**Background**

Farms and spray contractors treat crops on ground that is too wet, steep or tall for a tractor. They buy an agricultural spray drone through dealers, carry it to the field on a pick-up, and fly it all day with short stops to refill and change the battery. One person does this work, often in gloves and without tools at hand. The product's maker expects to build 200 a year.

**Goals**

- Carry 30 litres (30 kg) of liquid.
- Fly for 9 minutes on one battery, starting with a full tank.
- Spray up to 14 l/min in total, over a swath of at least 5 m.
- Let the pilot set droplet size in flight, separately from the flow.
- Lift at least 1.6 times its take-off weight, to brake and climb safely.
- Be opened for flight and packed again by one person, without tools and with no hand force above 100 N.

**Constraints**

- Take-off mass: no more than 72 kg.
- Size ready to fly: within 2.9 x 2.9 m.
- Size packed for the road: within 1.2 x 0.9 m, and 0.85 m high.
- Battery: the hard-cased pack that dealers stock, 53.2 V, 30 Ah and 9.9 kg. Its body is 270 x 94 mm and 320 mm tall. It must come out and go in by hand.
- Filling: from either side, through a 50 mm nozzle, with the drone standing on the ground.
- Landing: no damage from a touchdown at full mass with twice its weight on the ground.
- Environment: pesticide, liquid fertiliser, dust, mud and rain. The electronics must be protected to IP54. The tank must come out for cleaning.

---

## What a full tank asks of the rotors

1. **Load cases.** The 72 kg limit leaves 42 kg for the aircraft with its battery. My estimate of the pieces is about 48 kg, so I size the structure for 78 kg, or 765 N. That is 191 N a rotor in hover. The other cases are full thrust on one arm, and a landing at 2 x 765 N = 1530 N on only two feet.

2. **Four rotors.** Six rotors of 0.94 m would also fit within 2.9 m. They give 11% more disc area and so need about 5% less power, but they also need six hinges and latches, and three folded arms on each side. I take four propellers of 1092 mm. The price is that the aircraft can't stay up on three. The autopilot therefore keeps it below 10 m and 7 m/s, stops all rotors within half a second of losing one, and fences it off by 40 m from the pilot, and from roads, paths and houses beyond the field's edge. In that half second three rotors at full thrust can give the empty aircraft 3 x 350 / 48 x 0.5 = 10.9 m/s. Thrown up and out at 45 degrees, it comes down 32 m away. Below 3 m and 2 m/s, as at take-off and landing, that is 15 m, and the fence is 20 m. Toward anything downhill both fences double. The half second is to be tested.

3. **Direct drive.** At 72 kg each rotor lifts 177 N. Ideal hover power is 177 x √(177 / (2 x 1.225 x 0.937)) = 1.55 kW. At 75% efficiency that is 2.1 kW, or 9 N m at 2200 rpm. At 78 kg it is 9 x 78/72 = 9.75 N m, too much for a motor with an 18 mm core, which lasts at 9. The outrunner's core is therefore 22 mm high. It gives 11 N m lasting and 18 N m peak, and so bears an efficiency down to 75 x 9.75/11 = 66%. At 3100 rpm the rotor lifts 350 N and needs 9 x (3100/2200)² = 17.9 N m. A reducer would add weight and wear for nothing.

4. **Blades.** They are solid PA6-GF30 and fold on 8 mm shoulder screws. The neck is 10.5 mm thick and would void in one shot, so a core is moulded first and the blade over it.

## Arms that must fold past each other

5. **A sloping frame.** The fold pins on one side are about 530 mm apart, and each rotor is 650 mm beyond its pin. The folded arms must therefore overlap. On a level frame they would collide. I slope the rails by 13 degrees, which lifts the front roots 2 x 261 x sin 13° = 117 mm above the rear ones. The front arms droop 3.5 degrees and the rear ones rise 5.5, so all rotors still fly at nearly one height.

6. **Hinge and latch.** A threaded collar would need many turns and would clog with mud. I use an over-centre lever. Full thrust puts 350 N x 0.66 m = 231 N m on the butt face. This pries about the face's upper edge, 38 mm above the middle of the pins: 231 / 0.038 / 2 = 3.0 kN a pin. The 10 mm stainless hinge pins see 19 MPa in double shear. The 8 mm latch pin spans 40.4 mm and bends at about 300 MPa, so it is hardened and tempered 420 stainless. It is eccentric, to set the lever's force to 60 to 80 N. A sprung plunger locks the shut lever.

7. **Arm tubes.** Carbon tube of 50 x 46 mm carries 350 N x 0.575 m = 201 N m at the front sleeve's mouth, or 58 MPa. The same tube in aluminium would weigh 0.57 kg against 0.33 kg.

8. **Arm roots.** Four M8 screws at 18 kN clamp beam, rail and hinge block together. The arm's twist on that face is 350 x 0.72 x sin 38.5° = 157 N m. Friction at 0.15 holds 4 x 18 kN x 0.15 x 33.3 mm = 360 N m. Two dowels set the position.

## Thirty litres between the rails

9. **Tank ahead of the battery.** The liquid's middle is 40 mm ahead of the rotors' middle and the battery 167 mm behind it. Together they balance 11 mm aft of it. The tank's waist hangs between the rails, which keeps the aircraft low. Four rubber wedges seat it and one latch holds it. Two fillers serve the two sides.

10. **Discs instead of nozzles.** A pressure nozzle ties droplet size to flow. A spinning disc sets it by speed. One hangs under each rear rotor, on a rubber buffer. Throwing 7 l/min off an 82 mm disc at 15,000 rpm takes 0.117 kg/s x 1571 rad/s x 0.041² = 0.31 N m. A 34 mm long motor of 0.2 N m would reach that speed only up to 4.5 l/min. The motor is therefore 50 mm long and gives 0.4 N m, which leaves 0.09 N m for the drag of the shaft seal. At 85% efficiency it draws up to 0.4 x 1571 / 0.85 / 53.2 = 14 A, through a 15 A fuse and 1 mm² cores.

11. **A pump for each disc.** Each gives 8 l/min at up to 2 bar, or 27 W in the liquid, from a 0.15 N m motor at 11,000 rpm. Hoses of 8 mm bore run through the rear arms.

## Two hundred amps, kept dry

12. **Supply.** Hover draws about 200 A. Two copper busbars share it among the arms, each through a pair of 10 mm² leads at 50 A. Three loose turns in each tube give the slack for folding. A separate small converter feeds the flight electronics, so a fault in the spray circuits doesn't stop them.

13. **Bays.** A bulkhead with a sponge edge closes nose and tail. Leads enter through split grommets. The boards are varnished.

## Feet under a leaning leg

14. **Legs.** Each side is two bent 28 x 1.5 mm tubes in 6061-T6. With 765 N on a front foot, the weakest place is the mouth of the leg's socket, 108 mm to the side of that force: 765 N x 108 mm / 785 mm³ = 105 MPa, less than half of yield. Cross braces hold the sides together.

## Making 200 a year

- **Milled 6061:** end beams, hinge blocks, sleeves and levers. Their faces and bores must be true to each other, and pockets take out weight.
- **Own extrusions in 6063:** rails, middle beam and motor mounts, each of constant section.
- **Vacuum-formed ASA:** the four covers, with draft and rounded edges.
- **Rotationally moulded HDPE:** the tank, with a 3 mm wall and channels to stiffen it.
- **Injection moulds:** only for repeated pieces, such as blades (800 a year of each hand), lids, collars and lamp lenses.
- **Sintered PA12:** ducts, cheeks and brace clamps, whose skewed shapes need no tool.
- **Laser-cut sheet and plate:** trays, gussets, saddles, hub plates and busbars.
- **Bought:** motors, controllers, carbon tubes, pumps, disc motors, valves, sensors, socket and battery.

## Putting it together, and taking it apart in the field

1. Dowel and bolt beams, rails and hinge blocks. The driver reaches the screws from inside the beams.
2. Bolt the legs under the beams and fit the braces.
3. Fit bulkheads, trays with their boards, busbars and harness.
4. Build the arms, pin them on and set the latch pins.
5. Close the covers.
6. Drop in the tank and the battery, switched off, then fit the propellers.

With its one thumb catch held open, the battery lifts straight out, but too hard until a lever prises its plug loose. The drained tank lifts out by its strap once its latch is drawn back and two hose couplings and two plugs are parted. The sump strainer unscrews by hand.

## Verdict on each target

- **30 litres:** met by the tank, which has about 5% to spare, but not within the mass limit.
- **72 kg at take-off:** missed. I estimate 78 kg with a full tank. Within 72 kg it carries 24 kg until the hinges and beams are lightened. Those can hardly spare 6 kg, so I ask the buyer: may it weigh 78 kg plus what the battery's lever adds, or will 24 litres less that weight do?
- **9 minutes:** to be tested. 200 A for 0.15 h uses all 30 Ah. Only the emptying tank gives a reserve. The autopilot turns back and lands when 4 Ah are left, which last 1.2 minutes even with a full tank. The mean current must therefore stay under 26 / 0.15 = 173 A, of which the spray drives and electronics take about 32 A while spraying at full flow.
- **Lift of 1.6 times weight:** not shown yet. The rotors can lift 4 x 350 / 765 = 1.83 times the weight, but at 4 x 122 = 488 A, and 1.6 times still takes about 400 A. The pack's maker must confirm that current, or the buyer must agree to a stronger pack.
- **14 l/min:** to be tested with hoses fitted; the pumps are rated at 16 together.
- **5 m swath:** to be tested.
- **Droplet size apart from flow:** met by calculation. At 7 l/min each disc still reaches 15,000 rpm, with 0.31 of its motor's 0.4 N m.
- **Open size:** met, 2.59 x 2.48 m over the propellers.
- **Packed size:** met, about 1.02 x 0.78 m with levers open, and 0.75 m high.
- **Hand force under 100 N, no tools:** 80 N at the levers as set, but missed at the battery: lifting it takes 97 N, which leaves its socket's grip only 3 N. A hand lever must first prise the plug loose, over the 20 mm in which the blades hold it. Its pivot, its reach and the socket's grip are to be worked out, and it is to be tested with mud in the guides.
- **Battery:** open going in. It drops into guides and a blind-mating socket, with its own 97 N and a hand's 100 N to push it home. If socket and catch resist more than that, the lever must press it in too. Missed coming out, until it has the lever above.
- **Filling:** met, with 55 mm clear inside each strainer.
- **Landing:** to be tested; by calculation the legs see 105 MPa.
- **IP54:** to be tested, as is blade flutter.
- **Pesticide and fertiliser:** to be tested, by soaking the EPDM filler seals, ASA covers and PC lenses in them. Whatever swells or crazes needs another material.
- **Tank out for cleaning:** met; empty, with its pumps, it weighs about 5 kg, or 50 N, and lifts straight up.

The model below doesn't have the battery's lever yet. That lever, the pack's peak current, the test of the rotors' stop and the buyer's answer hold up its release.

design.py (build123d, millimetres) builds the pieces and their assembly, and ends with product, the parts list, where each made piece names the folder of its shop programs. Its other words: bodies: what moves as one, the first standing still; joins: how the copies of a body hold; joints: a tree, each at 0 in the pose drawn; stops: copies that meet at the end of a range; cables: drawn only; order: each copy with the way it comes from, and how far; show: about six seconds of the product at work; limbs: a latch, tab or flap that bends as part of its piece; carries: the load of its use; yearly: how many are made in a year; spec: the ratings, loads, sizes and flows of such a product; drives: what moves each axis; tools: tool points with their payload; balances: it walks, flies, swims or balances. Part 1 of 5:

FILE: design.py
"""Agricultural spray quadcopter: 30 litres, four folding arms, two rotary atomizers.

The nose points to -y and the aircraft's left is +x. Arms count front right, front left, rear right, rear left.
"""
import functools
import math
from collections import namedtuple

from build123d import *

UP = (Align.CENTER, Align.CENTER, Align.MIN)
DOWN = (Align.CENTER, Align.CENTER, Align.MAX)
SIDES = (-1, 1)  # right, left
PITCH = {3: 0.5, 4: 0.7, 5: 0.8, 6: 1, 8: 1.25}  # ISO 261, coarse
CLEARANCE = {3: 3.4, 4: 4.5, 5: 5.5, 6: 6.6, 8: 9}  # ISO 273, medium
SHEET = 2.28  # trays and brackets, bent at a radius of one thickness

# ---- Frame: its own axes are x across, y aft along the rails, z square to them
FRAME_SLOPE, FRAME_Y, FRAME_Z = 13, 12, 477
FRAME = Pos(0, FRAME_Y, FRAME_Z) * Rot(X=-FRAME_SLOPE)
RAIL_X, RAIL_W, RAIL_H = 180, 20, 70  # outer face, width, height
RAIL_WALL, RAIL_FLANGE, RAIL_WEB_Z = 2, 4, 16  # three chambers, the middle one for the harness
ROOT_Y = 261  # from the middle to the end beams and the arm roots
BEAM_L, BEAM_W = 2 * (RAIL_X - RAIL_W), 84
BEAM_WALL, BEAM_END, BEAM_FLOOR, BEAM_CORNER = 3, 8, 6, 5.6  # an open trough
BEAM_RELIEF, BEAM_RELIEF_FLOOR = (16, 35, BEAM_CORNER), 4  # room for washers and driver along the lower bolts: from, to, corner
BEAM_BOSSES, BEAM_BOSS = [(x, y) for x in (-38, 38) for y in (-35, 35)], 9
BEAM_WINDOWS, BEAM_WINDOW, BEAM_MID_WINDOW = (-84, 84), (54, 40), (44, 40)  # cable ways in both walls, and one for lightness
BEAM_OPENING = (196, 58)  # in the floor; the torque wrench stands in it
BEAM_PORT, GLAND_PITCH = (116, -20, 16), 1.5  # cable glands in the floor: x, y, thread
CORNER_BOLTS = [(y, z) for y in (-25, 25) for z in (-22, 22)]  # M8, 10.9, at 18 kN: their friction carries the arm's moment
CORNER_WASHER, CORNER_DOWELS, DOWEL_D, DOWEL_L = 1.6, (-24, 24), 6, 40  # two dowels set beam, rail and hinge block to each other
CABLE_WINDOW = (48, 28)  # through the rails and the beams' ends
RAIL_L = 2 * ROOT_Y + BEAM_W
DUCT_SCREW_XS, DUCT_SCREW_ZS = (38, 131), (-2, 16)  # in the beams' outer walls
DUCT_SCREWS = [(s * x, z) for s in SIDES for x in DUCT_SCREW_XS for z in DUCT_SCREW_ZS]
SOCKET_BOLTS = [(142, y) for y in (-11, 11)]  # leg sockets, under the beams
MID_Y, MID_SIZE, MID_PORT_Z = 109, (10, 60), 24  # upright beam between tank and battery
SEAT_YS, SEAT_L, SEAT_TOE, SEAT_ANGLE = (-120, 30), 80, 2, 35  # rubber wedges under the tank
VALVE_Y, VALVE_SCREWS = 96, (-27, 27)

# ---- Arms: in a hinge's axes x runs out along the arm from the butt face, z along the fold pin, +y to the latch
Arm = namedtuple("Arm", "name side end heading rise roll fold rotor")
ARMS = [Arm("front right", -1, -1, 38.5, -3.5, 0, 131, 122), Arm("front left", 1, -1, 38.5, -3.5, 0, 131, 59),
        Arm("rear right", -1, 1, 37, 5.5, 4, 128, 50), Arm("rear left", 1, 1, 37, 5.5, 4, 128, 144)]
BUTT, ARM_L = 60, 660  # from the rail to the butt face, and on to the rotor
TUBE_D, TUBE_WALL, TUBE_FROM, TUBE_PAST = 50, 2, 14, 57
TUBE_SEAT = TUBE_D + 0.1
HEAD_L, HEAD_W, HEAD_H, HEAD_CHAMFER = 58, 61, 76, 8
PIN_D, PIN_X, PIN_Y = 10, 10, 41  # fold pin at -y, lever pin at +y
FORK_R, FORK_GAP, FORK_FILLET = 10, 42, 6.5
LUG_R, LUG_H, BUSH_D, BUSH_L, BUSH_FLANGE = 9.5, 39.8, 12, 10, 18
LATCH_X, LATCH_D, LATCH_GAP, LATCH_H, JAW_Y = 38, 8, 40.4, 60, 52
# The latch pin is an eccentric, which sets the draw by 0.5 either way: it is turned until the lever takes 60 to 80 N at its tip, and locked by its nut
LATCH_PAST, LATCH_THROW, LATCH_JOURNAL, LATCH_HEAD, LATCH_STUD = 1.5, 0.5, 9, (13, 10, 4), 11  # past dead centre; head: across, over its flats, height
LATCH_Y = PIN_Y + LATCH_PAST - LATCH_THROW  # of its journals
LOCK_AT, LOCK_D, LOCK_DEPTH, LOCK_STROKE, LOCK_RAMP = (51.5, 45), 4, 4.5, 5, (50.4, 6)  # an indexing plunger locks the shut lever
STOW_AT, STOW_PEG, STOW_T, STOW_RISE = (3, -88), (6, 16, 3.5), 0.76, 0.8  # a leaf snaps over a peg of the folded sleeve: diameter, length, height
STOW_SCREWS, STOW_ROOT, STOW_LIP, STOW_OPEN = [(-42, -46.5), (-6, -46.5)], -52, (8, 13, 30), 5.5  # the lip: from the peg, length, angle
SLEEVE_STEPS = {-1: [(60, 85)], 1: [(68, 78), (57, 104)]}  # diameter and end of each step, front and rear
SLEEVE_BORE, TUBE_SCREW_X, MOUTH_R = 40, 36, 4  # the leads draw over the rounded mouths of both bores
BLOCK_HEADING, BLOCK_SEAT, BLOCK_BORE, HOSE_PORT = 38, 40, 26, 15
BLOCK_WALLS, BLOCK_POCKET_DEPTH, BLOCK_WEB = (17, 6, 4.5), 22, 16.5  # at the seat, the butt and the side; open right through beside the bore
SLEEVE_POCKET, SLEEVE_POCKET_X = (39, 36, 7), 25.5  # top and bottom
LEVER_WINDOW = [(61, 35), (100, 35.3), (61, 51.5)]  # for lightness
LEVER_L, LEVER_TAPER, LEVER_TIP_H, LEVER_OPEN, HOOK_W = 200, (66, 104), 18, 35, 11.4
LEVER_KICK = (168, 182, 3)  # the tip steps out for a finger: from, to, by
PIN_HEAD, PIN_GROOVE = (15, 3), (8, 1.05)  # the groove takes a DIN 6799 clip

# ---- Arm tips: x runs out along the tube, z along the rotor axis
MOUNT_D, MOUNT_FROM, MOUNT_TO = 58, -50, 34
PLATFORM_W, PLATFORM_T, PLATFORM_Z = 84, 6, 34
EAR_W, EAR_Z, EAR_SCREW_Z, SLIT = 16, -42, -35.5, 2
CLAMP_XS, STALK_BOLT_XS = (-41, 28), (-11, 11)
MOUNT_RINGS, RING_R, RING_BALL, RING_DEPTH = (-44, -17, 17), 35, 4.763, 1
MOTOR_SCREWS = [(x, y) for x in (-22, 22) for y in (-35, 35)]
MOTOR_D, MOTOR_TOP, BAND_Z, CORE_D, CORE_Z, SHAFT_D = 120, 82, (44, 72), 111, (49, 71), 12
MOTOR_BEARING_ZS = (42, 62)  # 6001
HUB_SCREW_R, HUB_PILOT = 16, 14
HUB_FOOT_D, HUB_Z, HUB_D, HUB_END_R = 48, (92, 99), 68, 14
PIVOT_X, PIVOT_D, PIVOT_Z, PIVOT_L = 40, 8, 94.2, 25  # ISO 7379 shoulder screws, drawn down on their seats
WASHER_T, ROOT_T, ROOT_R, NECK_W, HUB_PLATE_T = 1.6, 10.6, 19, 32, 4.76
ROOT_BUSH, PIVOT_RING = (14, 10), 1.6  # a bronze bush in the solid root; an O-ring 8 x 2, squeezed to this, gives the blade its friction
ROOT_GATE = (5, 0.5)  # the gate, and the depth of the flat on which it is cut off
BLADE_Z = HUB_Z[1] + WASHER_T + ROOT_T / 2
POST_D, POST_Y, POST_H = 10, 20, ROOT_T + 2 * WASHER_T + PIVOT_RING
# Blade stations from the pivot: distance, leading and trailing edge, their heights, thickness, edge land
BLADE = [(0, NECK_W / 2, -NECK_W / 2, 0, 0, 10.5, 7), (26, NECK_W / 2, -NECK_W / 2, 0, 0, 10.5, 7),
         (52, 19, -23, 4, -3, 10.5, 3.5), (80, 26, -40, 9, -11, 10, 1.2), (115, 31, -51, 12, -16, 9.2, 1),
         (170, 32, -52, 12, -13, 8.3, 1), (240, 30, -46, 11, -8, 7.1, 1), (320, 27, -38, 8, -6, 5.7, 1),
         (400, 22, -30, 3, -6.5, 4.3, 1), (460, 14, -25, -3.5, -10, 3.1, 1), (506, -4, -18, -12.5, -14.6, 1.8, 1)]
# So thick a section would void in one shot. Its middle third is moulded first, and the blade over that core, in the same nylon
BLADE_CORE = [(0, 0.08, 0.92), (26, 0.08, 0.92), (52, 0.06, 0.94), (80, 0.045, 0.75), (115, 0.035, 0.7), (170, 0.035, 0.66), (240, 0.04, 0.61), (320, 0.05, 0.53), (400, 0.1, 0.38)]  # distance, from and to along the chord
CORE_SHARE, CORE_RIM, CORE_SECTIONS, CORE_GATE = 1 / 3, 2.5, 25, (2.5, 0.15)  # the gate, and the stub that it leaves
PIP_D, PIP_XS, PIP_SHARES, ROOT_PIP_X = 2.5, (120, 250, 370), (0.25, 0.75), -12  # pips on both faces centre the core in the second mould
ESC_FROM, ESC_TO, ESC_W, ESC_Z = -194, -70, 54, (15, 60)
ESC_LUG_XS, ESC_LUG_Y, ESC_LUG_Z, ESC_PORT_X = (-160, -108), 32, (16, 24), -178
SADDLE_T, SADDLE_WALL, SADDLE_EAR = 9.53, 5, (2, 14)
HOSE_SLOT, LEAD_SLOT = (41.5, 15), (14, 7)  # under the rear tubes: place along and width, place across and width
HOSE_GROMMET, HOSE_GROMMET_Z = (HOSE_SLOT[1], 12, 17, 4.2), 22.9  # hole, bore, lips, and the curved wall that they span
LENS_BORE, LENS_D, LENS_H, LENS_WALL, LAMP_BOARD_D, LAMP_LEAD_R = 42.5, 52, 19, 2, 36, 13
# Lamp holder, along the tube from its end: radius and distance
HOLDER_FACE = 7
HOLDER = [(0, 1), (19.5, 1), (19.5, -7), (22.45, -7), (22.95, -6.5), (22.95, 0), (26, 0), (26, 2), (21.1, 2), (21.1, 6.5), (20.6, HOLDER_FACE), (0, HOLDER_FACE)]
HOLDER_GROOVE = (20, 3.3, 5.3)  # radius, from, to: O-ring 40 x 1.5

# ---- Atomizers, under the rear motors
CLEVIS_L, CLEVIS_W, CLEVIS_Z, NECK_D, NECK_Z = 42, 28, (-56, -29.5), 27, -68
BUFFER_D, BUFFER_H, BUFFER_STUD = 40, 30, 23
STALK_Z, BODY_Z, BODY_D = NECK_Z - BUFFER_H, (-253, -168), 58
STALK = [(0, STALK_Z), (12.5, STALK_Z), (13, STALK_Z - 0.5), (13, -153), (29, -166), (29, BODY_Z[1]),
         (21.95, BODY_Z[1]), (21.95, -179.5), (21.45, -180), (8, -180), (8, -135), (0, -135)]
STALK_LEAD, STALK_LEAD_Z, BODY_SCREW_Z, BODY_SCREW_ANGLES = (10, 4), -144, -174, (60, 180, 300)  # the lead's bush: outside and bore
BODY_FLOOR, BODY_BORE, RING_SEAT, BODY_HOLE = (-237, -231), 44, 45.5, 16
FLUTE_D, FLUTE_DEPTH, FLUTE_L, FLUTE_ANGLES = 13, 1.5, 66, (30, 90, 150, 210, 270, 330)
INLET_Z, INLET_D = -245, 8
DRIP_RING = [(5, BODY_FLOOR[0]), (22.2, BODY_FLOOR[0]), (22.7, -237.5), (22.7, BODY_Z[0]), (29, BODY_Z[0]), (29, -256),
             (43, -265), (43, -267), (41, -267), (25, -257), (8.5, -257), (8, -256), (8, -249.7), (5, -249.7)]
DRIP_GROOVES = [(21.55, -240.5, -238.5), (16, -248, -242), (21.55, -251.5, -249.5)]  # O-ring, ring chamber, O-ring
DRIP_R, DRIP_D, DRIP_HOLES, DISC_SCREW_R = 18.5, 2.5, 6, 12  # the holes pass 8 l/min at 0.2 bar
DISC_Z, DISC_HEX, DISC_GROOVES, DISC_GROOVE = (-272, -269), 5, 24, (1.587, 0.8, 22)  # width, depth, from radius
DISC = [(0, -260), (7, -260), (7, DISC_Z[1]), (41, DISC_Z[1]), (41, -270.5), (36, DISC_Z[0]), (0, DISC_Z[0])]

# ---- Landing gear: each side lies in a plane that leans out from its rail
LEG_D, LEG_WALL, LEG_BEND_R = 28, 1.5, 70
GEAR_X, GEAR_LEAN, FOOT_Z, SKID_Z, SEAM_Y = 154, 9.3, 20, 137, -32
Leg = namedtuple("Leg", "top rake heel slope brace_z foot_y")
LEGS = {-1: Leg(-258, 29.3, -305, 50, 88, -368), 1: Leg(251, 23, 214, 48, 85, 272)}
SOCKET_W, SOCKET_CHAMFER, SOCKET_L, SOCKET_NOSE, LEG_FROM, LEG_BOLT = 44, 8, 78, (38, 12), 32, 54
SPLICE_L, SPLICE_SEAM, SPLICE_BORE, SPLICE_SCREW = 84, 2, 14, 24
BRACE_D, BRACE_WALL, BRACE_FROM, BRACE_SCREW = 22, 1.5, 16, 56
CLAMP_WALL, CLAMP_SKID_L, CLAMP_BRACE_L, CLAMP_GAP, CLAMP_PLATE, GUSSET_SCREW = 4, 54, 70, 1.2, 7, (27, 21)
FOOT_L, FOOT_PAD_L, FOOT_D, FOOT_SLIT, FOOT_EAR, FOOT_SCREW_Z = 50, 26, 34, 3, (15, 29), 23.5

# ---- Tank: its faces are planes through three points of the left half, its edges rounded
TANK_WALL, TANK_R, TANK_FLOOR, SUMP_Y = 3, 8, 315, -60
TANK_X, WAIST_X, TANK_FRONT, TANK_BACK, TANK_TOP, TANK_PARTING = 184, 156, -191, 105.5, 710, 634  # it holds 30 l with 5 % to spare, and the beams stop it fore and aft
TANK_LEDGE, TANK_LATCH_W, TANK_LATCH_T, TANK_LATCH_BITE, TANK_LATCH_OPEN = (644, 48, 18), 28, 6, 6, 2.6  # the ledge: height, width, depth
HANDLE_YS, HANDLE_SIZE = (-112, 28), (24, 3, 9)  # a strap on the roof: width, thickness, rise
FILLER_X, FILLER_Y, FILLER_Z, FILLER_TILT = 124, -4, 718, 12
NECK_SIZE, NECK_BLEND, FILLER_SIZE, FILLER_R = (110, 186), 2, (60, 134), 14
COLLAR_SIZE, COLLAR_H, COLLAR_R, COLLAR_SCREWS = (116, 194), 12, 20, [(x, y) for x in (-39, 39) for y in (-52, 52)]
GASKET_T, GASKET_SQUEEZED, LID_SEAL_T, LID_SEAL_SQUEEZED = 1.5, 1, 5, 3  # closed-cell EPDM foam; the rivet nuts' heads are the gaskets' stops
LID_H, LID_WALL, LID_SKIRT = 9, 2.5, 14  # the skirt keeps the lid from bowing on its seal
LID_PIN, LID_PIN_D, LID_PIN_L, LID_OPEN, CATCH_OPEN, DRAFT, SHUT_OFF = (-105, 14), 4, 60, 192, 5.2, 1, 3
SUMP_SIZE, SUMP_TOP, PUMP_Z, SUMP_BORE, PUMP_PORT = (72, 64, 59), TANK_FLOOR, 284, 25, 20
SUMP_SCREWS = [(x, y) for x in (-15, 15) for y in (-25, 25)]
PUMP_SCREWS = [(y, z) for y in (-23, 23) for z in (-23, 23)]
METER_SCREWS, METER_Y, OUTLET_X = (-19, 19), 21, 56
CAP_THREAD, CAP_D, CAP_H, CAP_GRIP = (30, 1.5, 10), 40, 9, 7
SENSOR_X, SENSOR_Y, SENSOR_D = -100, 50, 16

# ---- Battery bay
BATTERY_SIZE, BATTERY_Y, BATTERY_Z, BATTERY_LEDGE = (270, 94, 320), 167, 270, 500
GUIDE_Z, GUIDE_W, GUIDE_GROOVE, GUIDE_CATCH_OPEN = 400, 30, 6, 4.6
GUIDE_TAPER = (14, 28)  # the guides narrow to this width over this height, and find the battery's grooves from 10 mm off
CONTACT_SIZE, CONTACT_X, CONTACT_Z, CONTACT_BLADES = (3, 12), 14, (490, 532), (-3.5, 3.5)
DATA_PINS, PLUG_FUNNEL = [(x, y) for x in (-2.5, 2.5) for y in (-2.5, 2.5)], 3.5
PLUG_Y, PLUG_SIZE, PLUG_Z, PLUG_EAR_X = 268, (64, 30), (478, 540), 38

# ---- Bays: a bulkhead closes the covers toward the tank and the battery; a duct reaches from it to the end beam, and through this two gussets carry a level tray
TRAY_Z, TRAY_FLANGE, SHELL_POST_L = {-1: 513, 1: 373}, 10, 25
BULKHEAD_Y, BULKHEAD_T = {-1: -300, 1: 322}, 3
DUCT_W, DUCT_H, DUCT_T, DUCT_FLANGE, DUCT_PLAY = {-1: 325, 1: 272}, 64, 2.5, 5, 0.3  # inside width, outside height, wall
GUSSET_XS, GUSSET_T, GUSSET_FOOT, GUSSET_LEG = dict(zip(SIDES, DUCT_SCREW_XS)), 7.94, (8, 23), (18, 10)  # the foot: thickness and top; the leg: height at root and tip
CHEEK_SCREWS, DUCT_LUGS = [(164, -314), (164, -350)], [(s * 24, 336) for s in SIDES]  # the nose tray and the hood also hang on two cheeks, the tail tray on two lugs
BAY_SEAL, SEAL_SPAN, SEAL_LIP = (4.2, 3), (-1.5, 7), 2  # a sponge channel on the bulkhead's edge: free and squeezed, from and to along the bay, and its grip
GUSSET_SCREW_YS = {-1: (-314, -366), 1: (336, 385)}
INSERT_BOSS, INSERT_HOLE, INSERT_L = (10, 11), 5, 8  # for M4 inserts
SEAM_STRIP = (2, 7, 6, 0.4)  # rubber, glued in each shell: thickness, under and over the seam, squeeze by the cover
ENTRY_LIP, MAIN_ENTRY, MAIN_ENTRY_Z = 3, (50, 34), 485

# ---- Covers: faces through three points of the left half
COVER_WALL, COVER_R, SEAM_GAP = 2.3, 6, 0.4
NOSE_SEAM, NOSE_OPEN, HOOD_BACK = 588, BULKHEAD_Y[-1], -197
NOSE_FLOOR, SHOULDER_Z = TRAY_Z[-1] - SHEET - SHELL_POST_L - COVER_WALL, 630
NOTCH_W, NOTCH_Y, NOTCH_Z, NOTCH_DRAFT, NOTCH_PORT_Z = 92, -386, 540, 3, 527  # a closed recess for the lidar
ANTENNA_AT, ANTENNA_D, ANTENNA_H, ANTENNA_STUD = (155, -227), 44, 55, 12
ANTENNA_SEAL, ANTENNA_Z = (12.5, 36, GASKET_T), SHOULDER_Z + GASKET_SQUEEZED  # a foam washer
SCREW_SEAL, SCREW_SEAL_SQUEEZED = (4, 8, 1.5), 1.3  # a rubber washer under each screw of the covers
HOOD_SCREWS = [(s * x, y) for s in SIDES for x, y in CHEEK_SCREWS]
TAIL_SEAM, TAIL_TOP, TAIL_OPEN, TAIL_FLOOR = 468, 535, BULKHEAD_Y[1], TRAY_Z[1] - SHEET - COVER_WALL
TAIL_SCREWS = [(s * PLUG_EAR_X, PLUG_Y + 19) for s in SIDES]

# ---- Electrics
TRAYS = {-1: (346, -382, 12), 1: (276, 424, 27)}  # width, where each ends, and its corners
SHELL_POSTS = [(x, y) for x in (-52, 52) for y in (-316, -368)]
AUTOPILOT_Y, AUTOPILOT_SCREWS = -342, [(x, y) for x in (-18, 18) for y in (-22, 22)]
COMPUTER_AT, COMPUTER_SCREWS = (-106, -342), [(-30, 0), (30, 0)]
HUB_AT, HUB_BOARD, HUB_HOLES = (107.5, -343), (100, 70), [(x, y) for x in (-45, 45) for y in (-29, 29)]
POWER_AT, POWER_BOARD, POWER_HOLES = (-46, 397), (136, 44), [(x, y) for x in (-63, 63) for y in (-17, 17)]
CONVERTER_AT, CONVERTER_SCREWS = (72, 397), [(-40, 0), (40, 0)]
SUPPLY_AT, SUPPLY_SIZE, SUPPLY_SCREWS = (72, 478), (56, 34, 16), [(-20, 0), (20, 0)]  # the flight controller's own converter, on the tail bulkhead: x and z
AERIALS, AERIAL_SIZE = {-1: (-70, 630), 1: (-80, 478)}, (14, 60, 1.5)  # a dipole on each bulkhead, so that one always looks past the tank: x and z
HUB_PLUGS = {"supply": (-27, -3), "flight": (-12, -3), "radio": (4, -3), "RTK": (21, -3),
             "front right arm": (-24, -16), "rear right arm": (-11, -16), "rear left arm": (2, -16), "front left arm": (15, -16),
             "level": (-27, 9), "right valve": (-10, 9), "headlamps": (4, 9), "left valve": (18, 9),
             "autopilot A": (-44, -11), "autopilot B": (-44, 11), "camera": (-30, -29), "lidar": (-14, -29), "computer": (4, -29)}
POWER_PLUGS = {"plus": (4, -12), "minus": (4, 8), "right disc": (-50, -12), "battery": (26, -14), "left disc": (46, -11),
               "converter": (-48, 12), "nose": (-26, 12), "tank": (26, 12), "radar": (46, 14)}
TRAY_PORTS, GROMMET = {-1: (50, -342), 1: (27.5, 412)}, (10, 3, 13)  # hole, bore and lips
BOARD_T, BOARD_RISE = 1.6, 10
BUSBAR_SIZE, BUSBAR_FEET, BUSBAR_LUGS = (204, 16, 6.35), (-61, 61), (-94, -74, 74, 94)
MAIN_LUG_X, BRANCH_XS, FUSE_REACH, FUSE_SIZE = 0, (-48, 48), 17, (18, 16, 24)  # the branches to the power board and the flight supply begin at a fuse
BUSBARS = [(338, 20), (360, 40)]  # plus and minus: y, and the height of their insulators
RADAR_SCREWS = [(x, y) for x in (-100, 100) for y in (348, 369)]
RADAR_SIZE, RADAR_AT, RADAR_TILT, RADAR_EARS = (230, 128, 44), (400, 312), 26, [(-52, 0), (-40, -12), (-28, 0)]
DECK_SIZE, MODULE_XS, MODULE_SCREWS = (230, 82), (-78, 78), [(-26, 0), (26, 0)]
LAMP_AT, LAMP_AF, LAMP_TAB_Y, LAMP_SCREWS = (104, 433), 52, -282, [(-13, 0), (13, 0)]
CAMERA_Y, CAMERA_Z, DOME_D = -342, 409, 60
LIDAR_SIZE, LIDAR_Y, SHELF_Z, SHELF_W, LIDAR_SCREWS = (64, 52, 60), -418, 471, 84, [(-20, 0), (20, 0)]


# ---------------------------------------------------------------- Shared features
Bore = namedtuple("Bore", "at along d depth kind", defaults=["drill"])  # kinds: drill, ream, bore, pocket, tap, tap through


def sin(degrees):
    return math.sin(math.radians(degrees))


def cos(degrees):
    return math.cos(math.radians(degrees))


def tan(degrees):
    return math.tan(math.radians(degrees))


def point(frame, *at):
    """A point of that frame, in the frame's parent."""
    return (frame * Pos(*at)).position


def way(frame, *direction):
    """A direction of that frame, in the frame's parent."""
    return (point(frame, *direction) - frame.position).normalized()


def facing(at, direction):
    """A place whose z axis points that way."""
    return Plane(Vector(at), z_dir=Vector(direction)).location


def holes(bores):
    """Cuts these holes into the open part. A blind thread has its core drilled three pitches deeper."""
    cutters = []
    for b in bores:
        mouth = Plane(Vector(b.at), z_dir=Vector(b.along))
        cutters.append(Solid.make_cylinder(b.d / 2, b.depth, mouth))
        if b.kind == "tap":
            cutters.append(Solid.make_cylinder((b.d - PITCH[b.d]) / 2, 3 * PITCH[b.d], mouth.offset(b.depth)))
    for cutter in cutters:
        add(cutter, mode=Mode.SUBTRACT)


def outline(corners, plane=Plane.XY):
    """A face through corners (u, v), or (u, v, radius) where they are rounded."""
    face = Face(Wire.make_polygon([c[:2] for c in corners]))
    for u, v, radius in (c for c in corners if len(c) == 3):
        face = face.fillet_2d(radius, [min(face.vertices(), key=lambda p: math.hypot(p.X - u, p.Y - v))])
    return plane * (face if face.normal_at().Z > 0 else -face)


def turned(profile):
    """Adds the solid of revolution about z through these (radius, z)."""
    revolve(outline(profile, Plane.XZ), Axis.Z)


def ring(inner, outer, z0, z1, mode=Mode.ADD):
    revolve(outline([(inner, z0), (outer, z0), (outer, z1), (inner, z1)], Plane.XZ), Axis.Z, mode=mode)


def block(xs, ys, zs, radius=0, mode=Mode.ADD):
    """Adds a box between these limits, its upright edges rounded."""
    (x0, x1), (y0, y1), (z0, z1) = sorted(xs), sorted(ys), sorted(zs)
    corners = [(x, y, radius) if radius else (x, y) for x, y in ((x0, y0), (x1, y0), (x1, y1), (x0, y1))]
    extrude(outline(corners, Plane.XY.offset(z0)), z1 - z0, mode=mode)


def rod(at, along, d, length, mode=Mode.ADD):
    add(Solid.make_cylinder(d / 2, length, Plane(Vector(at), z_dir=Vector(along))), mode=mode)


def about(size, middle=0):
    return middle - size / 2, middle + size / 2


def facet(a, b, c):
    """The plane through three points that run anticlockwise as seen from outside."""
    a, b, c = Vector(a), Vector(b), Vector(c)
    return Plane(a, z_dir=(b - a).cross(c - a))


def faceted(planes, radius, wall=0.0, mirrored=True):
    """The convex body behind these planes and their mirror images, its edges rounded; with wall, the room inside it."""
    body, radius = Solid.make_box(1600, 1600, 1600, Plane((-800, -800, -300))), max(radius, wall + 0.5)
    for plane in planes:
        o, n = plane.origin, plane.z_dir
        for s in SIDES if mirrored and abs(n.X) > 1e-6 else (1,):
            body = body.split(Plane((s * o.X, o.Y, o.Z), z_dir=(s * n.X, n.Y, n.Z)).offset(-radius), Keep.BOTTOM)
    return body.solid().offset_3d([], radius - wall, kind=Kind.ARC)


def flat(direction, at):
    """The plane that faces along a main axis, at that coordinate."""
    return Plane(Vector(*(abs(v) * at for v in direction)), z_dir=direction)


LEFT, AHEAD, AFT, ABOVE, BELOW = (1, 0, 0), (0, -1, 0), (0, 1, 0), (0, 0, 1), (0, 0, -1)


# ---------------------------------------------------------------- Covers
RUN_OUT = 20  # the forming tools go on past the trim lines
SIDE_CREASE, BEAK_ROOT, BEAK_EDGE = (187, -400, NOSE_SEAM), (72, -443, NOSE_SEAM), (50, -464, NOSE_SEAM)
SIDE_BACK = (SIDE_CREASE[0], HOOD_BACK, NOSE_SEAM)


@functools.cache
def hood_form(wall):
    base = [facet(SIDE_CREASE, SIDE_BACK, (182, -300, SHOULDER_Z)), facet(BEAK_ROOT, SIDE_CREASE, (178, -394, SHOULDER_Z)),
            facet((0, HOOD_BACK, NOSE_SEAM), (0, HOOD_BACK - 2, SHOULDER_Z), SIDE_BACK), flat(BELOW, NOSE_SEAM - RUN_OUT),
            facet((0, BEAK_ROOT[1], NOSE_SEAM), BEAK_ROOT, (0, -436, SHOULDER_Z))]
    top = [facet((0, -275, 692), (60, -275, 692), (0, -205, 694)), facet((0, -365, 677), (60, -365, 677), (0, -275, 692)),
           facet((0, -452, 648), (60, -452, 648), (0, -365, 677))]
    crown = [facet((152, -330, SHOULDER_Z), (126, -205, SHOULDER_Z), (100, -240, 672)),
             facet((152, -330, 634), (72, -270, 692), (146, -400, 630)), facet((104, -235, 670), (66, -205, 693), (72, -270, 692))]
    beak = [facet(BEAK_EDGE, BEAK_ROOT, (46, -452, 648)), facet((0, BEAK_EDGE[1], NOSE_SEAM), BEAK_EDGE, (0, -452, 648)),
            flat(AFT, -415), flat(BELOW, NOSE_SEAM - RUN_OUT), facet((60, -452, 648), (146, -400, 630), (72, -365, 677))]
    with BuildPart() as form:
        add(faceted(base + [flat(ABOVE, SHOULDER_Z), facet((186, -362, SHOULDER_Z), (110, -400, SHOULDER_Z), (186, -400, 604))], COVER_R, wall))
        add(faceted(base + top + crown, COVER_R, wall))
        add(faceted(beak + top[2:], COVER_R, wall))
    return form.part


def hood_holes():
    down = [(x, y, CLEARANCE[4]) for x, y in HOOD_SCREWS] + [(s * ANTENNA_AT[0], ANTENNA_AT[1], 12.5) for s in SIDES]
    return [Bore((x, y, SHOULDER_Z), BELOW, d, 2 * COVER_WALL) for x, y, d in down]


def make_hood():
    with BuildPart() as hood:
        add(hood_form(0))
        add(hood_form(COVER_WALL), mode=Mode.SUBTRACT)
        split(bisect_by=Plane.XY.offset(NOSE_SEAM + SEAM_GAP))
        holes(hood_holes())
    return hood.part


@functools.cache
def nose_form(wall):
    chin = (183, -390, 517)
    ends = [flat(BELOW, NOSE_FLOOR), flat(ABOVE, NOSE_SEAM + RUN_OUT)]
    cheeks = [facet(SIDE_BACK, SIDE_CREASE, chin), facet(SIDE_CREASE, BEAK_ROOT, chin), flat(AFT, NOSE_OPEN + RUN_OUT),
              facet((183, -300, 508), chin, (156, -330, NOSE_FLOOR)), facet(chin, (72, -428, 495), (150, -378, NOSE_FLOOR)),
              facet(BEAK_ROOT, (0, BEAK_ROOT[1], NOSE_SEAM), (0, -420, NOSE_FLOOR))]
    beak = [facet(BEAK_ROOT, BEAK_EDGE, (52, -432, 495)), facet(BEAK_EDGE, (0, BEAK_EDGE[1], NOSE_SEAM), (0, -432, 495)), flat(AFT, -412)]
    # A shallow scoop leads into the lidar's notch: its floor, and the bevel at its left
    scoop, bevel = facet((0, -461, 578), (0, -434, 536), (46, -461, 578)), facet((48, -461, 578), (30, -434, 536), (48, -447, 536))
    # The nose is built up round that notch: beside, behind and over it
    beside, behind = Plane((NOTCH_W / 2, 0, NOTCH_Z), z_dir=(-1, 0, -tan(NOTCH_DRAFT))), Plane((0, NOTCH_Y, NOSE_FLOOR), z_dir=(0, -1, -tan(NOTCH_DRAFT)))
    flanks = [faceted([*planes, beside], COVER_R, wall, mirrored=False) for planes in (cheeks + ends, beak + [flat(BELOW, NOSE_FLOOR + 8), ends[1]])]
    over = [flat(BELOW, NOTCH_Z), ends[1], flat(LEFT, NOTCH_W + 10)]
    flanks.append(faceted(beak + over + [bevel], COVER_R, wall, mirrored=False))
    middle = [faceted(planes, COVER_R, wall) for planes in (cheeks + ends + [behind, flat(LEFT, NOTCH_W)], cheeks + over, beak + over + [scoop])]
    with BuildPart() as form:
        for body in (*middle, *flanks, *(flank.mirror(Plane.YZ) for flank in flanks)):
            add(body)
    return form.part


NOTCH_PORT = facing((0, NOTCH_Y - (NOTCH_PORT_Z - NOSE_FLOOR) * tan(NOTCH_DRAFT), NOTCH_PORT_Z), (0, 1, tan(NOTCH_DRAFT)))


def notch_hole():
    return [Bore(point(NOTCH_PORT, 0, 0, -COVER_WALL), way(NOTCH_PORT, *ABOVE), GROMMET[0], 4 * COVER_WALL)]


def nose_holes():
    up = [(x, y, CLEARANCE[4]) for x, y in SHELL_POSTS] + [(0, CAMERA_Y, 14)]
    return [Bore((x, y, NOSE_FLOOR), ABOVE, d, 2 * COVER_WALL) for x, y, d in up]


def make_nose_shell():
    with BuildPart() as shell:
        add(nose_form(0))
        add(nose_form(COVER_WALL), mode=Mode.SUBTRACT)
        block(about(400), (-500, NOSE_OPEN), (400, NOSE_SEAM), mode=Mode.INTERSECT)
        holes(nose_holes() + notch_hole())
    return shell.part


TAIL_RIM = [(156, 232, TAIL_SEAM), (156, 395, TAIL_SEAM), (112, 440, TAIL_SEAM), (0, 440, TAIL_SEAM)]


@functools.cache
def tail_cover_form(wall):
    a, b, c, d = TAIL_RIM
    faces = [facet(a, b, (144, 300, 510)), facet(b, c, (128, 392, 495)), facet(c, d, (0, 432, 480)),
             facet((0, a[1], TAIL_SEAM), a, (0, 238, TAIL_TOP)), flat(ABOVE, TAIL_TOP), flat(BELOW, TAIL_SEAM - RUN_OUT),
             facet((60, 305, TAIL_TOP), (60, 380, 512), (0, 305, TAIL_TOP)), facet((60, 380, 512), (60, 436, 476), (0, 380, 512)),
             facet((146, 240, 520), (146, 340, 503), (100, 290, TAIL_TOP))]
    return faceted(faces, COVER_R, wall)


def tail_cover_holes():
    return [Bore((x, y, TAIL_TOP), BELOW, CLEARANCE[4], 2 * COVER_WALL) for x, y in TAIL_SCREWS]


def make_tail_cover():
    with BuildPart() as cover:
        add(tail_cover_form(0))
        add(tail_cover_form(COVER_WALL), mode=Mode.SUBTRACT)
        split(bisect_by=Plane.XY.offset(TAIL_SEAM + SEAM_GAP))
        block(about(PLUG_SIZE[0] + 2), about(PLUG_SIZE[1] + 2, PLUG_Y), about(20, TAIL_TOP), 5, Mode.SUBTRACT)  # battery socket
        holes(tail_cover_holes())
    return cover.part


@functools.cache
def tail_shell_form(wall):
    a, b, c, d = TAIL_RIM
    faces = [facet(b, a, (146, 340, TAIL_FLOOR)), facet(c, b, (114, 429, TAIL_FLOOR)), facet(d, c, (0, 433, TAIL_FLOOR)),
             flat(BELOW, TAIL_FLOOR), flat(ABOVE, TAIL_SEAM + RUN_OUT), Plane((0, TAIL_OPEN - 2 * COVER_R, TAIL_FLOOR), z_dir=(0, -1, -0.2))]
    return faceted(faces, COVER_R, wall)


def tail_shell_holes():
    screws = [(x, y, CLEARANCE[4]) for x, y in RADAR_SCREWS] + [(*TRAY_PORTS[1], GROMMET[2] + 2)]
    heads = [(x, y, 9) for x, y in [(x, y) for x in BUSBAR_FEET for y, _ in BUSBARS] + tray_screws(1)]  # the tray covers these holes
    return [Bore((x, y, TAIL_FLOOR), ABOVE, d, 2 * COVER_WALL) for x, y, d in screws + heads]


def make_tail_shell():
    with BuildPart() as shell:
        add(tail_shell_form(0))
        add(tail_shell_form(COVER_WALL), mode=Mode.SUBTRACT)
        block(about(400), (TAIL_OPEN, 500), (300, TAIL_SEAM), mode=Mode.INTERSECT)
        holes(tail_shell_holes())
    return shell.part


BAYS = {-1: (nose_form, hood_form, NOSE_SEAM), 1: (tail_shell_form, tail_cover_form, TAIL_SEAM)}


def bay(end, ys, zs, under, over=None):
    """The room in that bay between these limits, which stays so far inside its shell and its cover."""
    shell, cover, seam = BAYS[end]
    forms = [(shell(COVER_WALL + under), (zs[0], seam)), (cover(COVER_WALL + (under if over is None else over)), (seam, zs[1]))]
    halves = [form & Solid.make_box(400, abs(ys[1] - ys[0]), z1 - z0, Plane((-200, min(ys), z0))) for form, (z0, z1) in forms]
    return halves[0] + halves[1]


def at_rim(end, inside):
    return bay(end, [BULKHEAD_Y[end] + end * y for y in SEAL_SPAN], (300, 750), inside)


def make_bay_seal(end):
    free, squeezed = BAY_SEAL
    return at_rim(end, squeezed - free) - at_rim(end, squeezed + SEAL_LIP) - BULKHEAD_FACES[end] * bulkhead_blank(end)


def make_seam_strip(end):
    (t, under, over, squeeze), seam, ys = SEAM_STRIP, BAYS[end][2], (BULKHEAD_Y[end] + end * (SEAL_SPAN[1] + 0.1), end * 500)
    return bay(end, ys, (seam - under, seam + over), 0, -squeeze) - bay(end, ys, (seam - under, seam + over), t)


def tray_screws(end):
    return [(s * GUSSET_XS[end], y) for s in SIDES for y in GUSSET_SCREW_YS[end]] + {-1: HOOD_SCREWS, 1: DUCT_LUGS}[end]


BEAM_FACES = {end: Plane(point(FRAME, 0, end * (ROOT_Y + BEAM_W / 2), 0), x_dir=(-end, 0, 0), z_dir=way(FRAME, 0, end, 0)).location for end in SIDES}
BULKHEAD_FACES = {end: Plane((0, BULKHEAD_Y[end], 0), x_dir=(-end, 0, 0), z_dir=(0, end, 0)).location for end in SIDES}  # in both, z points into the bay and y up
# Where leads enter the bays: the bay, the place on its wall, the opening, the wall's thickness
ENTRIES = {"Nose cable entry": (-1, BEAM_FACES[-1] * Pos(BEAM_WINDOWS[1], 0), BEAM_WINDOW, DUCT_T),
           "Left tail cable entry": (1, BEAM_FACES[1] * Pos(BEAM_WINDOWS[0], 0), BEAM_WINDOW, DUCT_T),
           "Right tail cable entry": (1, BEAM_FACES[1] * Pos(BEAM_WINDOWS[1], 0), BEAM_WINDOW, DUCT_T),
           "Main cable entry": (1, BULKHEAD_FACES[1] * Pos(0, MAIN_ENTRY_Z), MAIN_ENTRY, BULKHEAD_T)}
SUPPLY = BULKHEAD_FACES[1] * Pos(-SUPPLY_AT[0], SUPPLY_AT[1], BULKHEAD_T)


DUCT_ZS = {end: about(DUCT_H, round(face.position.Z)) for end, face in BEAM_FACES.items()}
GUSSET_BASES = {end: Plane((-GUSSET_T / 2, BULKHEAD_Y[end], TRAY_Z[end]), x_dir=AFT, z_dir=LEFT).location for end in SIDES}


def entry_openings(end, thickness, axes=Location()):
    """Cuts the openings of that bay's cable entries which lie in a wall of this thickness."""
    for _, place, size, _ in (entry for entry in ENTRIES.values() if (entry[0], entry[3]) == (end, thickness)):
        corners = [(i * size[0] / 2, j * size[1] / 2, 8) for i, j in ((-1, -1), (1, -1), (1, 1), (-1, 1))]
        extrude(outline(corners, Plane(axes * place)), thickness, mode=Mode.SUBTRACT)


@functools.cache
def bulkhead_blank(end):
    """A plate that follows the bay's section, with room for the seal."""
    room = BULKHEAD_FACES[end].inverse() * at_rim(end, BAY_SEAL[1])
    with BuildPart() as blank:
        add(room)
        split(bisect_by=Plane.XY.offset(BULKHEAD_T / 2))
        middle = blank.faces().filter_by(Plane.XY).sort_by(Axis.Z)[0]
        extrude(Pos(0, 0, -BULKHEAD_T / 2) * middle, BULKHEAD_T, dir=ABOVE, mode=Mode.REPLACE)
    return blank.part


def make_bulkhead(end):
    blank, axes, (low, high) = bulkhead_blank(end), BULKHEAD_FACES[end].inverse(), DUCT_ZS[end]
    with BuildPart() as bulkhead:
        add(blank)
        block(about(DUCT_W[end] + 2 * (DUCT_T + DUCT_PLAY)), (low - DUCT_PLAY, high + DUCT_PLAY), (0, BULKHEAD_T), mode=Mode.SUBTRACT)
        holes([Bore(point(axes * SUPPLY, x, v, 0), BELOW, CLEARANCE[4], BULKHEAD_T) for x, v in SUPPLY_SCREWS] * (end > 0))
        entry_openings(end, BULKHEAD_T, axes)
    return bulkhead.part


def make_nose_bulkhead():
    return make_bulkhead(-1)


def make_tail_bulkhead():
    return make_bulkhead(1)


def on_duct(end, z, out=0):
    """y and z of the point at that height which stands so far off the duct's sloping back wall."""
    wall = Plane(BEAM_FACES[end]).offset(DUCT_T + out)
    return wall.origin.Y - (z - wall.origin.Z) * wall.z_dir.Z / wall.z_dir.Y, z


def underside(end, floor):
    """From the duct's back wall over the bulkhead's seal, and down on to the tray."""
    step = BULKHEAD_Y[end] + end * (SEAL_SPAN[1] + 0.5)
    return [on_duct(end, floor), (step, floor), (step, TRAY_Z[end])]


def insert_bosses(spots, z, along):
    for x, y in spots:
        rod((x, y, z), along, *INSERT_BOSS)
    holes([Bore((x, y, z), along, INSERT_HOLE, INSERT_L + 1.5) for x, y in spots])


def make_duct(end):
    """It goes through the bulkhead from the bay, and is glued to it by its flange."""
    face, (low, high), width, wall = Plane(BEAM_FACES[end]), DUCT_ZS[end], DUCT_W[end], BULKHEAD_Y[end] + end * BULKHEAD_T
    back, mouth, lugs = wall - end * 40, wall + end * DUCT_T, DUCT_LUGS * (end > 0)
    inside_seal = at_rim(end, BAY_SEAL[1] + SEAL_LIP + DUCT_PLAY)
    with BuildPart() as flange:
        block(about(width + 2 * (DUCT_T + DUCT_FLANGE)), (wall, mouth), (low - DUCT_FLANGE, high + DUCT_FLANGE))
        add(inside_seal, mode=Mode.INTERSECT)
    with BuildPart() as hollow:
        block(about(width), (back, mouth), (low + DUCT_T, high - DUCT_T))
        split(bisect_by=face.offset(DUCT_T))
    with BuildPart() as duct:
        block(about(width + 2 * DUCT_T), (back, mouth), (low, high))
        split(bisect_by=face)
        add(flange.part)
        add(hollow.part, mode=Mode.SUBTRACT)
        for x, y in lugs:
            web = [*underside(end, low), (y, TRAY_Z[end]), (y, TRAY_Z[end] + INSERT_BOSS[1]), on_duct(end, low + GUSSET_LEG[0])]
            extrude(outline(web, Plane.YZ.offset(x - math.copysign(INSERT_BOSS[0] - DUCT_T, x) / 2)), DUCT_T / 2, both=True)
        insert_bosses(lugs, TRAY_Z[end], ABOVE)
        holes([Bore(point(BEAM_FACES[end], x, v, 0), face.z_dir, CLEARANCE[4], DUCT_T) for x, v in DUCT_SCREWS])
        entry_openings(end, DUCT_T)
    return duct.part


def make_nose_duct():
    return make_duct(-1)


def make_tail_duct():
    return make_duct(1)


def gusset_foot(end):
    """Its two upper corners."""
    return [tuple(point(BEAM_FACES[end], 0, GUSSET_FOOT[1], DUCT_T + out))[1:] for out in (GUSSET_FOOT[0], 0)]


def gusset_holes(end):
    base = GUSSET_BASES[end].inverse()
    return [*[Bore(point(base * BEAM_FACES[end], 0, v, DUCT_T), way(base * BEAM_FACES[end], *ABOVE), CLEARANCE[4], GUSSET_FOOT[0]) for v in DUCT_SCREW_ZS],
            *[Bore(point(base, 0, y, TRAY_Z[end]), way(base, *ABOVE), 4, *how) for y, how in zip(GUSSET_SCREW_YS[end], [(10, "tap"), (GUSSET_LEG[1] + 2, "tap through")])]]


def make_gusset(end):
    z, floor, tip = TRAY_Z[end], DUCT_ZS[end][0] + DUCT_T + 0.5, GUSSET_SCREW_YS[end][1] + end * 6
    corners = [*underside(end, floor), (tip, z), (tip, z + GUSSET_LEG[1], 3), (*on_duct(end, floor + GUSSET_LEG[0], GUSSET_FOOT[0]), 3), *gusset_foot(end)]
    with BuildPart() as gusset:
        extrude(outline([(u - BULKHEAD_Y[end], v - z, *radius) for u, v, *radius in corners]), GUSSET_T)
        holes(gusset_holes(end))
    return gusset.part


def make_nose_gusset():
    return make_gusset(-1)


def make_tail_gusset():
    return make_gusset(1)


def make_cheek(side):
    """It is screwed to the front beam beside the duct's end wall, and reaches from the tray up to the hood."""
    (low, high), edge, screws = DUCT_ZS[-1], DUCT_W[-1] / 2 - 0.5, [(side * x, y) for x, y in CHEEK_SCREWS]
    floor, ceiling, under_hood = low + DUCT_T + 0.5, high - DUCT_T - 0.5, SHOULDER_Z - COVER_WALL
    back, (step, _), (_, z) = lower = underside(-1, floor)
    tip, top = CHEEK_SCREWS[1][1], under_hood - 2
    with BuildPart() as cheek:
        web = [*lower, (tip, z), (tip, top), (step, top), (step, ceiling), on_duct(-1, ceiling)]
        extrude(outline(web, Plane.YZ.offset(side * edge)), DUCT_T, dir=(-side, 0, 0))
        foot = [back, on_duct(-1, floor, GUSSET_FOOT[0]), *gusset_foot(-1)]
        extrude(outline(foot, Plane.YZ.offset(side * edge)), edge - DUCT_SCREW_XS[1] + 6, dir=(-side, 0, 0))
        for x, y in screws:
            block((side * edge, x + side * 4), about(DUCT_T, y), (z, top))
        insert_bosses(screws, z, ABOVE)
        insert_bosses(screws, under_hood, BELOW)
        holes([Bore(point(BEAM_FACES[-1], side * DUCT_SCREW_XS[1], v, DUCT_T), way(BEAM_FACES[-1], *ABOVE), CLEARANCE[4], GUSSET_FOOT[0]) for v in DUCT_SCREW_ZS])
    return cheek.part


def make_right_cheek():
    return make_cheek(-1)


def make_left_cheek():
    return make_cheek(1)


# ---------------------------------------------------------------- Tank
FILLERS = [Pos(s * FILLER_X, FILLER_Y, FILLER_Z) * Rot(Y=s * FILLER_TILT) for s in SIDES]
TANK_SLOPE = facet((0, -10, TANK_FLOOR), (0, TANK_BACK, 420), (100, -10, TANK_FLOOR))
SENSOR = facing((SENSOR_X, SENSOR_Y, TANK_FLOOR - (SENSOR_Y - TANK_SLOPE.origin.Y) * TANK_SLOPE.z_dir.Y / TANK_SLOPE.z_dir.Z), TANK_SLOPE.z_dir)

@functools.cache
def tank_form(wall):
    seat = Plane(point(FRAME, RAIL_X - RAIL_W, 0, RAIL_H / 2 + SEAT_TOE), z_dir=way(FRAME, sin(SEAT_ANGLE), 0, -cos(SEAT_ANGLE)))
    # The upright walls are widest where the mould parts
    walls = lambda x, y, direction: [Plane((x, y, TANK_PARTING), z_dir=Vector(direction).normalized() + Vector(0, 0, s * tan(DRAFT))) for s in SIDES]
    ends = walls(0, TANK_FRONT, AHEAD) + walls(0, TANK_BACK, AFT)
    shoulders = [*walls(TANK_X, 0, LEFT), *walls(TANK_X, -120, (66, -56, 0)), seat, flat(ABOVE, TANK_TOP),
                 facet((TANK_X, 0, 650), (TANK_X, 100, 640), (116, -100, TANK_TOP)),
                 facet((0, TANK_FRONT, 680), (100, TANK_FRONT, 680), (0, -155, TANK_TOP))]
    waist = [facet((WAIST_X, 0, 520), (WAIST_X - 2, 0, 410), (WAIST_X, 100, 520)), flat(BELOW, TANK_FLOOR), flat(ABOVE, 620), TANK_SLOPE,
             facet((WAIST_X - 2, 60, 420), (WAIST_X - 2, -120, 385), (96, -60, TANK_FLOOR)),
             facet((0, TANK_FRONT + 4, 345), (0, -156, TANK_FLOOR), (100, TANK_FRONT + 4, 345)),
             facet((WAIST_X, -128, 560), (88, TANK_FRONT + 4, 345), (WAIST_X - 4, -112, 385))]
    # Stiffening channels, open downward: one up the front, one up each side, and one up the back
    front = [facet((0, -170, 320), (0, -178, 500), (20, -170, 320)), facet((20, -170, 320), (17, -178, 500), (40, -186, 320)),
             facet((0, -178, 500), (0, -190, 520), (17, -178, 500)), flat(AHEAD, -220), flat(BELOW, 280)]
    flank = [facet((140, -70, 380), (140, -30, 380), (147, -50, 460)), facet((140, -70, 380), (147, -66, 460), (156, -94, 380)),
             facet((140, -30, 380), (156, -6, 380), (147, -34, 460)), facet((147, -66, 460), (147, -34, 460), (158, -50, 478)), flat(BELOW, 300)]
    back = [facet((0, 86, 380), (0, 92, 590), (40, 86, 380)), facet((40, 86, 380), (34, 92, 590), (56, 101, 380)),
            facet((0, 92, 590), (0, 104, 606), (34, 92, 590)), flat(AFT, 140), flat(BELOW, 340)]
    z, width, depth = TANK_LEDGE
    ledge = [Plane((0, TANK_BACK, z), z_dir=(0, sin(HOOK_ANGLE), -cos(HOOK_ANGLE))), Plane((0, TANK_BACK - depth, z), z_dir=(0, -1, -tan(2))),
             Plane((width / 2, 0, z), z_dir=(1, 0, -tan(2))), flat(AFT, 140), flat(ABOVE, 760)]
    channels = [faceted([Plane(p.origin, z_dir=p.z_dir * (1 if p.z_dir.dot(p.origin - inside) > 0 else -1)) for p in planes], TANK_R, -wall, mirrored)
                for planes, inside, mirrored in ((front, Vector(0, -195, 400), True), (flank + [flat(LEFT, 190)], Vector(165, -50, 400), False), (back, Vector(0, 110, 450), True))]
    with BuildPart() as form:
        add(faceted(shoulders + ends, TANK_R, wall))
        add(faceted(waist + ends, TANK_R, wall))
        for filler in FILLERS:
            (w, l), o = NECK_SIZE, filler.position
            reach = [(w / 2, 0), (-w / 2, 0), (0, l / 2), (0, -l / 2)] + [(i * (w + l - 34) / 4, j * (w + l - 34) / 4) for i in SIDES for j in SIDES]
            neck = [Plane(o + Vector(x, y), z_dir=Vector(x, y).normalized() + Vector(0, 0, tan(2))) for x, y in reach]
            add(faceted(neck + [Plane(filler), flat(BELOW, 615)], TANK_R, wall, mirrored=False))
            fillet(form.edges(Select.NEW), NECK_BLEND + wall)
        add([*channels, channels[1].mirror(Plane.YZ), faceted(ledge, TANK_R, -wall)], mode=Mode.SUBTRACT)
    return form.part


def tank_holes():
    bores = [Bore((0, SUMP_Y, TANK_FLOOR), ABOVE, PUMP_PORT, 6), Bore(SENSOR.position, -TANK_SLOPE.z_dir, SENSOR_D, 6)]
    bores += [Bore((x, SUMP_Y + y, TANK_FLOOR), ABOVE, 7, 6) for x, y in SUMP_SCREWS]  # M5 rivet nuts
    bores += [Bore((0, y, TANK_TOP), BELOW, 7, 6) for y in HANDLE_YS]
    return bores + [Bore(point(f, x, y, 0), way(f, *BELOW), 7, 6) for f in FILLERS for x, y in COLLAR_SCREWS]


def make_tank():
    with BuildPart() as tank:
        add(tank_form(0))
        add(tank_form(TANK_WALL), mode=Mode.SUBTRACT)
        with BuildSketch(*[Plane(f) for f in FILLERS]):
            RectangleRounded(*FILLER_SIZE, FILLER_R)
        extrude(amount=-2 * TANK_WALL, mode=Mode.SUBTRACT)
        holes(tank_holes())
    return tank.part


# ---------------------------------------------------------------- Propeller blades
BLADE_SECTIONS, CHORD = 32, (0, 0.04, 0.12, 0.25, 0.4, 0.6, 0.8, 0.93, 1)
AIRFOIL = (0, 0.58, 0.9, 1, 0.85, 0.5, 0.2, 0.06, 0)  # thickness along the chord
CAMBER = 0.045


def between_stations(table, x):
    """The row at that distance, on curves that never overshoot the stations."""
    rates = [[(v - u) / (b[0] - a[0]) for u, v in zip(a, b)] for a, b in zip(table, table[1:])]
    slopes = [rates[0], *([2 * p * q / (p + q) if p * q > 0 else 0 for p, q in zip(a, b)] for a, b in zip(rates, rates[1:])), rates[-1]]
    k = max(n for n, row in enumerate(table[:-1]) if row[0] <= x)
    h = table[k + 1][0] - table[k][0]
    t = (x - table[k][0]) / h
    return [(1 + 2 * t) * (1 - t) ** 2 * a + t * (1 - t) ** 2 * h * p + t * t * (3 - 2 * t) * b + t * t * (t - 1) * h * q
            for a, b, p, q in zip(table[k], table[k + 1], slopes[k], slopes[k + 1])]


def blade_rows():
    return [between_stations(BLADE, BLADE[-1][0] * i / (BLADE_SECTIONS - 1)) for i in range(BLADE_SECTIONS)]


def blade_line(row, face, hand):
    """From the leading to the trailing edge: the upper face (1), the mean line (0) or the lower face (-1)."""
    x, lead, trail, lead_z, trail_z, thick, land = row
    grown, points = min(max((x - BLADE[1][0]) / (BLADE[3][0] - BLADE[1][0]), 0), 1), []  # the neck grows into the airfoil
    for c, airfoil in zip(CHORD, AIRFOIL):
        mean = lead_z + (trail_z - lead_z) * c + grown * CAMBER * (lead - trail) * 4 * c * (1 - c)
        full = grown * airfoil + (1 - grown) * (4 * c * (1 - c)) ** 0.6
        points.append(Vector(x, hand * (lead + (trail - lead) * c), mean + face * (land + (thick - land) * full) / 2))
    return Edge.make_spline(points, parameters=list(CHORD))


def core_point(row, share, face, hand):
    _, front, back = between_stations(BLADE_CORE, row[0])
    upper, mean, lower = (blade_line(row, side, hand) @ (front + (back - front) * share) for side in (1, 0, -1))
    return mean + Vector(0, 0, face * CORE_SHARE * (upper.Z - lower.Z) / 2)


def core_line(row, face, hand):
    shares = [0, 0.15, 0.4, 0.7, 1]
    return Edge.make_spline([core_point(row, share, face, hand) for share in shares], parameters=shares)


def lofted(line, rows, hand):
    faces = [(line(row, 1, hand), line(row, -1, hand)) for row in rows]
    return Solid.make_loft([Wire([upper, Edge.make_line(upper @ 1, lower @ 1), lower, Edge.make_line(lower @ 0, upper @ 0)]) for upper, lower in faces])


@functools.cache
def blade_form(hand):
    """hand 1 turns anticlockwise as seen from above."""
    with BuildPart() as form:
        add(lofted(blade_line, blade_rows(), hand))
        Cylinder(ROOT_R - 1, 2 * ROOT_T, mode=Mode.SUBTRACT)
        turned([(0, -ROOT_T / 2), (ROOT_R - 0.2, -ROOT_T / 2), (ROOT_R, 0), (ROOT_R - 0.2, ROOT_T / 2), (0, ROOT_T / 2)])
        Cylinder((ROOT_BUSH[0] - 0.08) / 2, 2 * ROOT_T, mode=Mode.SUBTRACT)
        back, rise = ROOT_GATE[1] - ROOT_R, ROOT_T * tan(DRAFT)
        extrude(outline([(back, 0), (back + rise, ROOT_T), (-2 * ROOT_R, 0), (back + rise, -ROOT_T)], Plane.XZ), ROOT_R, both=True, mode=Mode.SUBTRACT)
    return form.part


@functools.cache
def core_form(hand):
    """With its pips run on past the blade's faces."""
    rows, radius, half = blade_rows(), ROOT_R - CORE_RIM, CORE_SHARE * ROOT_T / 2 + 0.05
    spots = [Vector(ROOT_PIP_X, 0, 0), *(core_point(between_stations(BLADE, x), share, 0, hand) for x in PIP_XS for share in PIP_SHARES)]
    with BuildPart() as form:
        add(lofted(core_line, rows[:CORE_SECTIONS], hand))
        Cylinder(radius - 1, 2 * ROOT_T, mode=Mode.SUBTRACT)
        Cylinder(radius, 2 * half)
        for spot in spots:
            rod(spot - Vector(0, 0, ROOT_T), ABOVE, PIP_D, 2 * ROOT_T)
    return form.part


def make_blade_core(hand):
    form, outside = core_form(hand), blade_form(hand)
    with BuildPart() as core:
        add(form)
        add(outside, mode=Mode.INTERSECT)
    return core.part


def gate_stub():
    return Solid.make_cylinder(CORE_GATE[0] / 2 + 0.05, 1, Plane((CORE_RIM - ROOT_R - CORE_GATE[1], 0, 0), z_dir=LEFT))


def make_blade(hand):
    form, room = blade_form(hand), core_form(hand)
    with BuildPart() as blade:
        add(form)
        add(room, mode=Mode.SUBTRACT)
        add(gate_stub(), mode=Mode.SUBTRACT)
    return blade.part


def make_ccw_blade_core():
    return make_blade_core(1)


def make_cw_blade_core():
    return make_blade_core(-1)


def make_ccw_blade():
    return make_blade(1)


def make_cw_blade():
    return make_blade(-1)


# ---------------------------------------------------------------- Landing gear
def on_gear(side, y, z):
    """The point of that side's plane."""
    depth = -point(FRAME.inverse(), 0, y, z).Z - RAIL_H / 2
    return Vector(side * (GEAR_X + depth * tan(GEAR_LEAN)), y, z)


def gear_frame(side):
    """At the skid's seam: x aft along the skid, y up in the gear's plane."""
    seam = on_gear(side, SEAM_Y, SKID_Z)
    aft, up = on_gear(side, SEAM_Y + 1, SKID_Z) - seam, on_gear(side, SEAM_Y, SKID_Z + 1) - seam
    return Plane(seam, x_dir=aft, z_dir=aft.cross(up)).location


def leg_corners(end, side=1):
    """Under the frame, knee, heel, top of the slope, seam."""
    leg = LEGS[end]
    top = point(FRAME, 0, leg.top, -RAIL_H / 2)
    spots = [(top.Y, top.Z), (top.Y + end * (top.Z - FOOT_Z) * tan(leg.rake), FOOT_Z), (leg.heel, FOOT_Z),
             (leg.heel - end * (SKID_Z - FOOT_Z) / tan(leg.slope), SKID_Z), (SEAM_Y, SKID_Z)]
    return [on_gear(side, y, z) for y, z in spots]


def leg_path(end):
    """The corners of the tube's centre line, in the gear's frame."""
    path = [point(gear_frame(1).inverse(), p) for p in leg_corners(end)]
    path = [Vector(p.X, p.Y, 0) for p in path]
    return [path[0] + (path[1] - path[0]).normalized() * LEG_FROM, *path[1:-1], Vector(end * SPLICE_SEAM / 2, 0, 0)]


def leg_holes(end):
    top, knee = leg_path(end)[:2]
    return [Bore(top + (knee - top).normalized() * (LEG_BOLT - LEG_FROM) + Vector(0, 0, LEG_D / 2), BELOW, CLEARANCE[5], LEG_D),
            Bore((end * SPLICE_SCREW, -LEG_D / 2, 0), AFT, CLEARANCE[5], LEG_D / 2)]


def make_leg(end):
    path = leg_path(end)
    down = (path[1] - path[0]).normalized()
    with BuildPart() as leg:
        with BuildLine():
            FilletPolyline(path, radius=LEG_BEND_R)
        with BuildSketch(Plane(path[0], z_dir=down)):
            Circle(LEG_D / 2)
            Circle(LEG_D / 2 - LEG_WALL, mode=Mode.SUBTRACT)
        sweep()
        holes(leg_holes(end))
    return leg.part


def make_front_leg():
    return make_leg(-1)


def make_rear_leg():
    return make_leg(1)
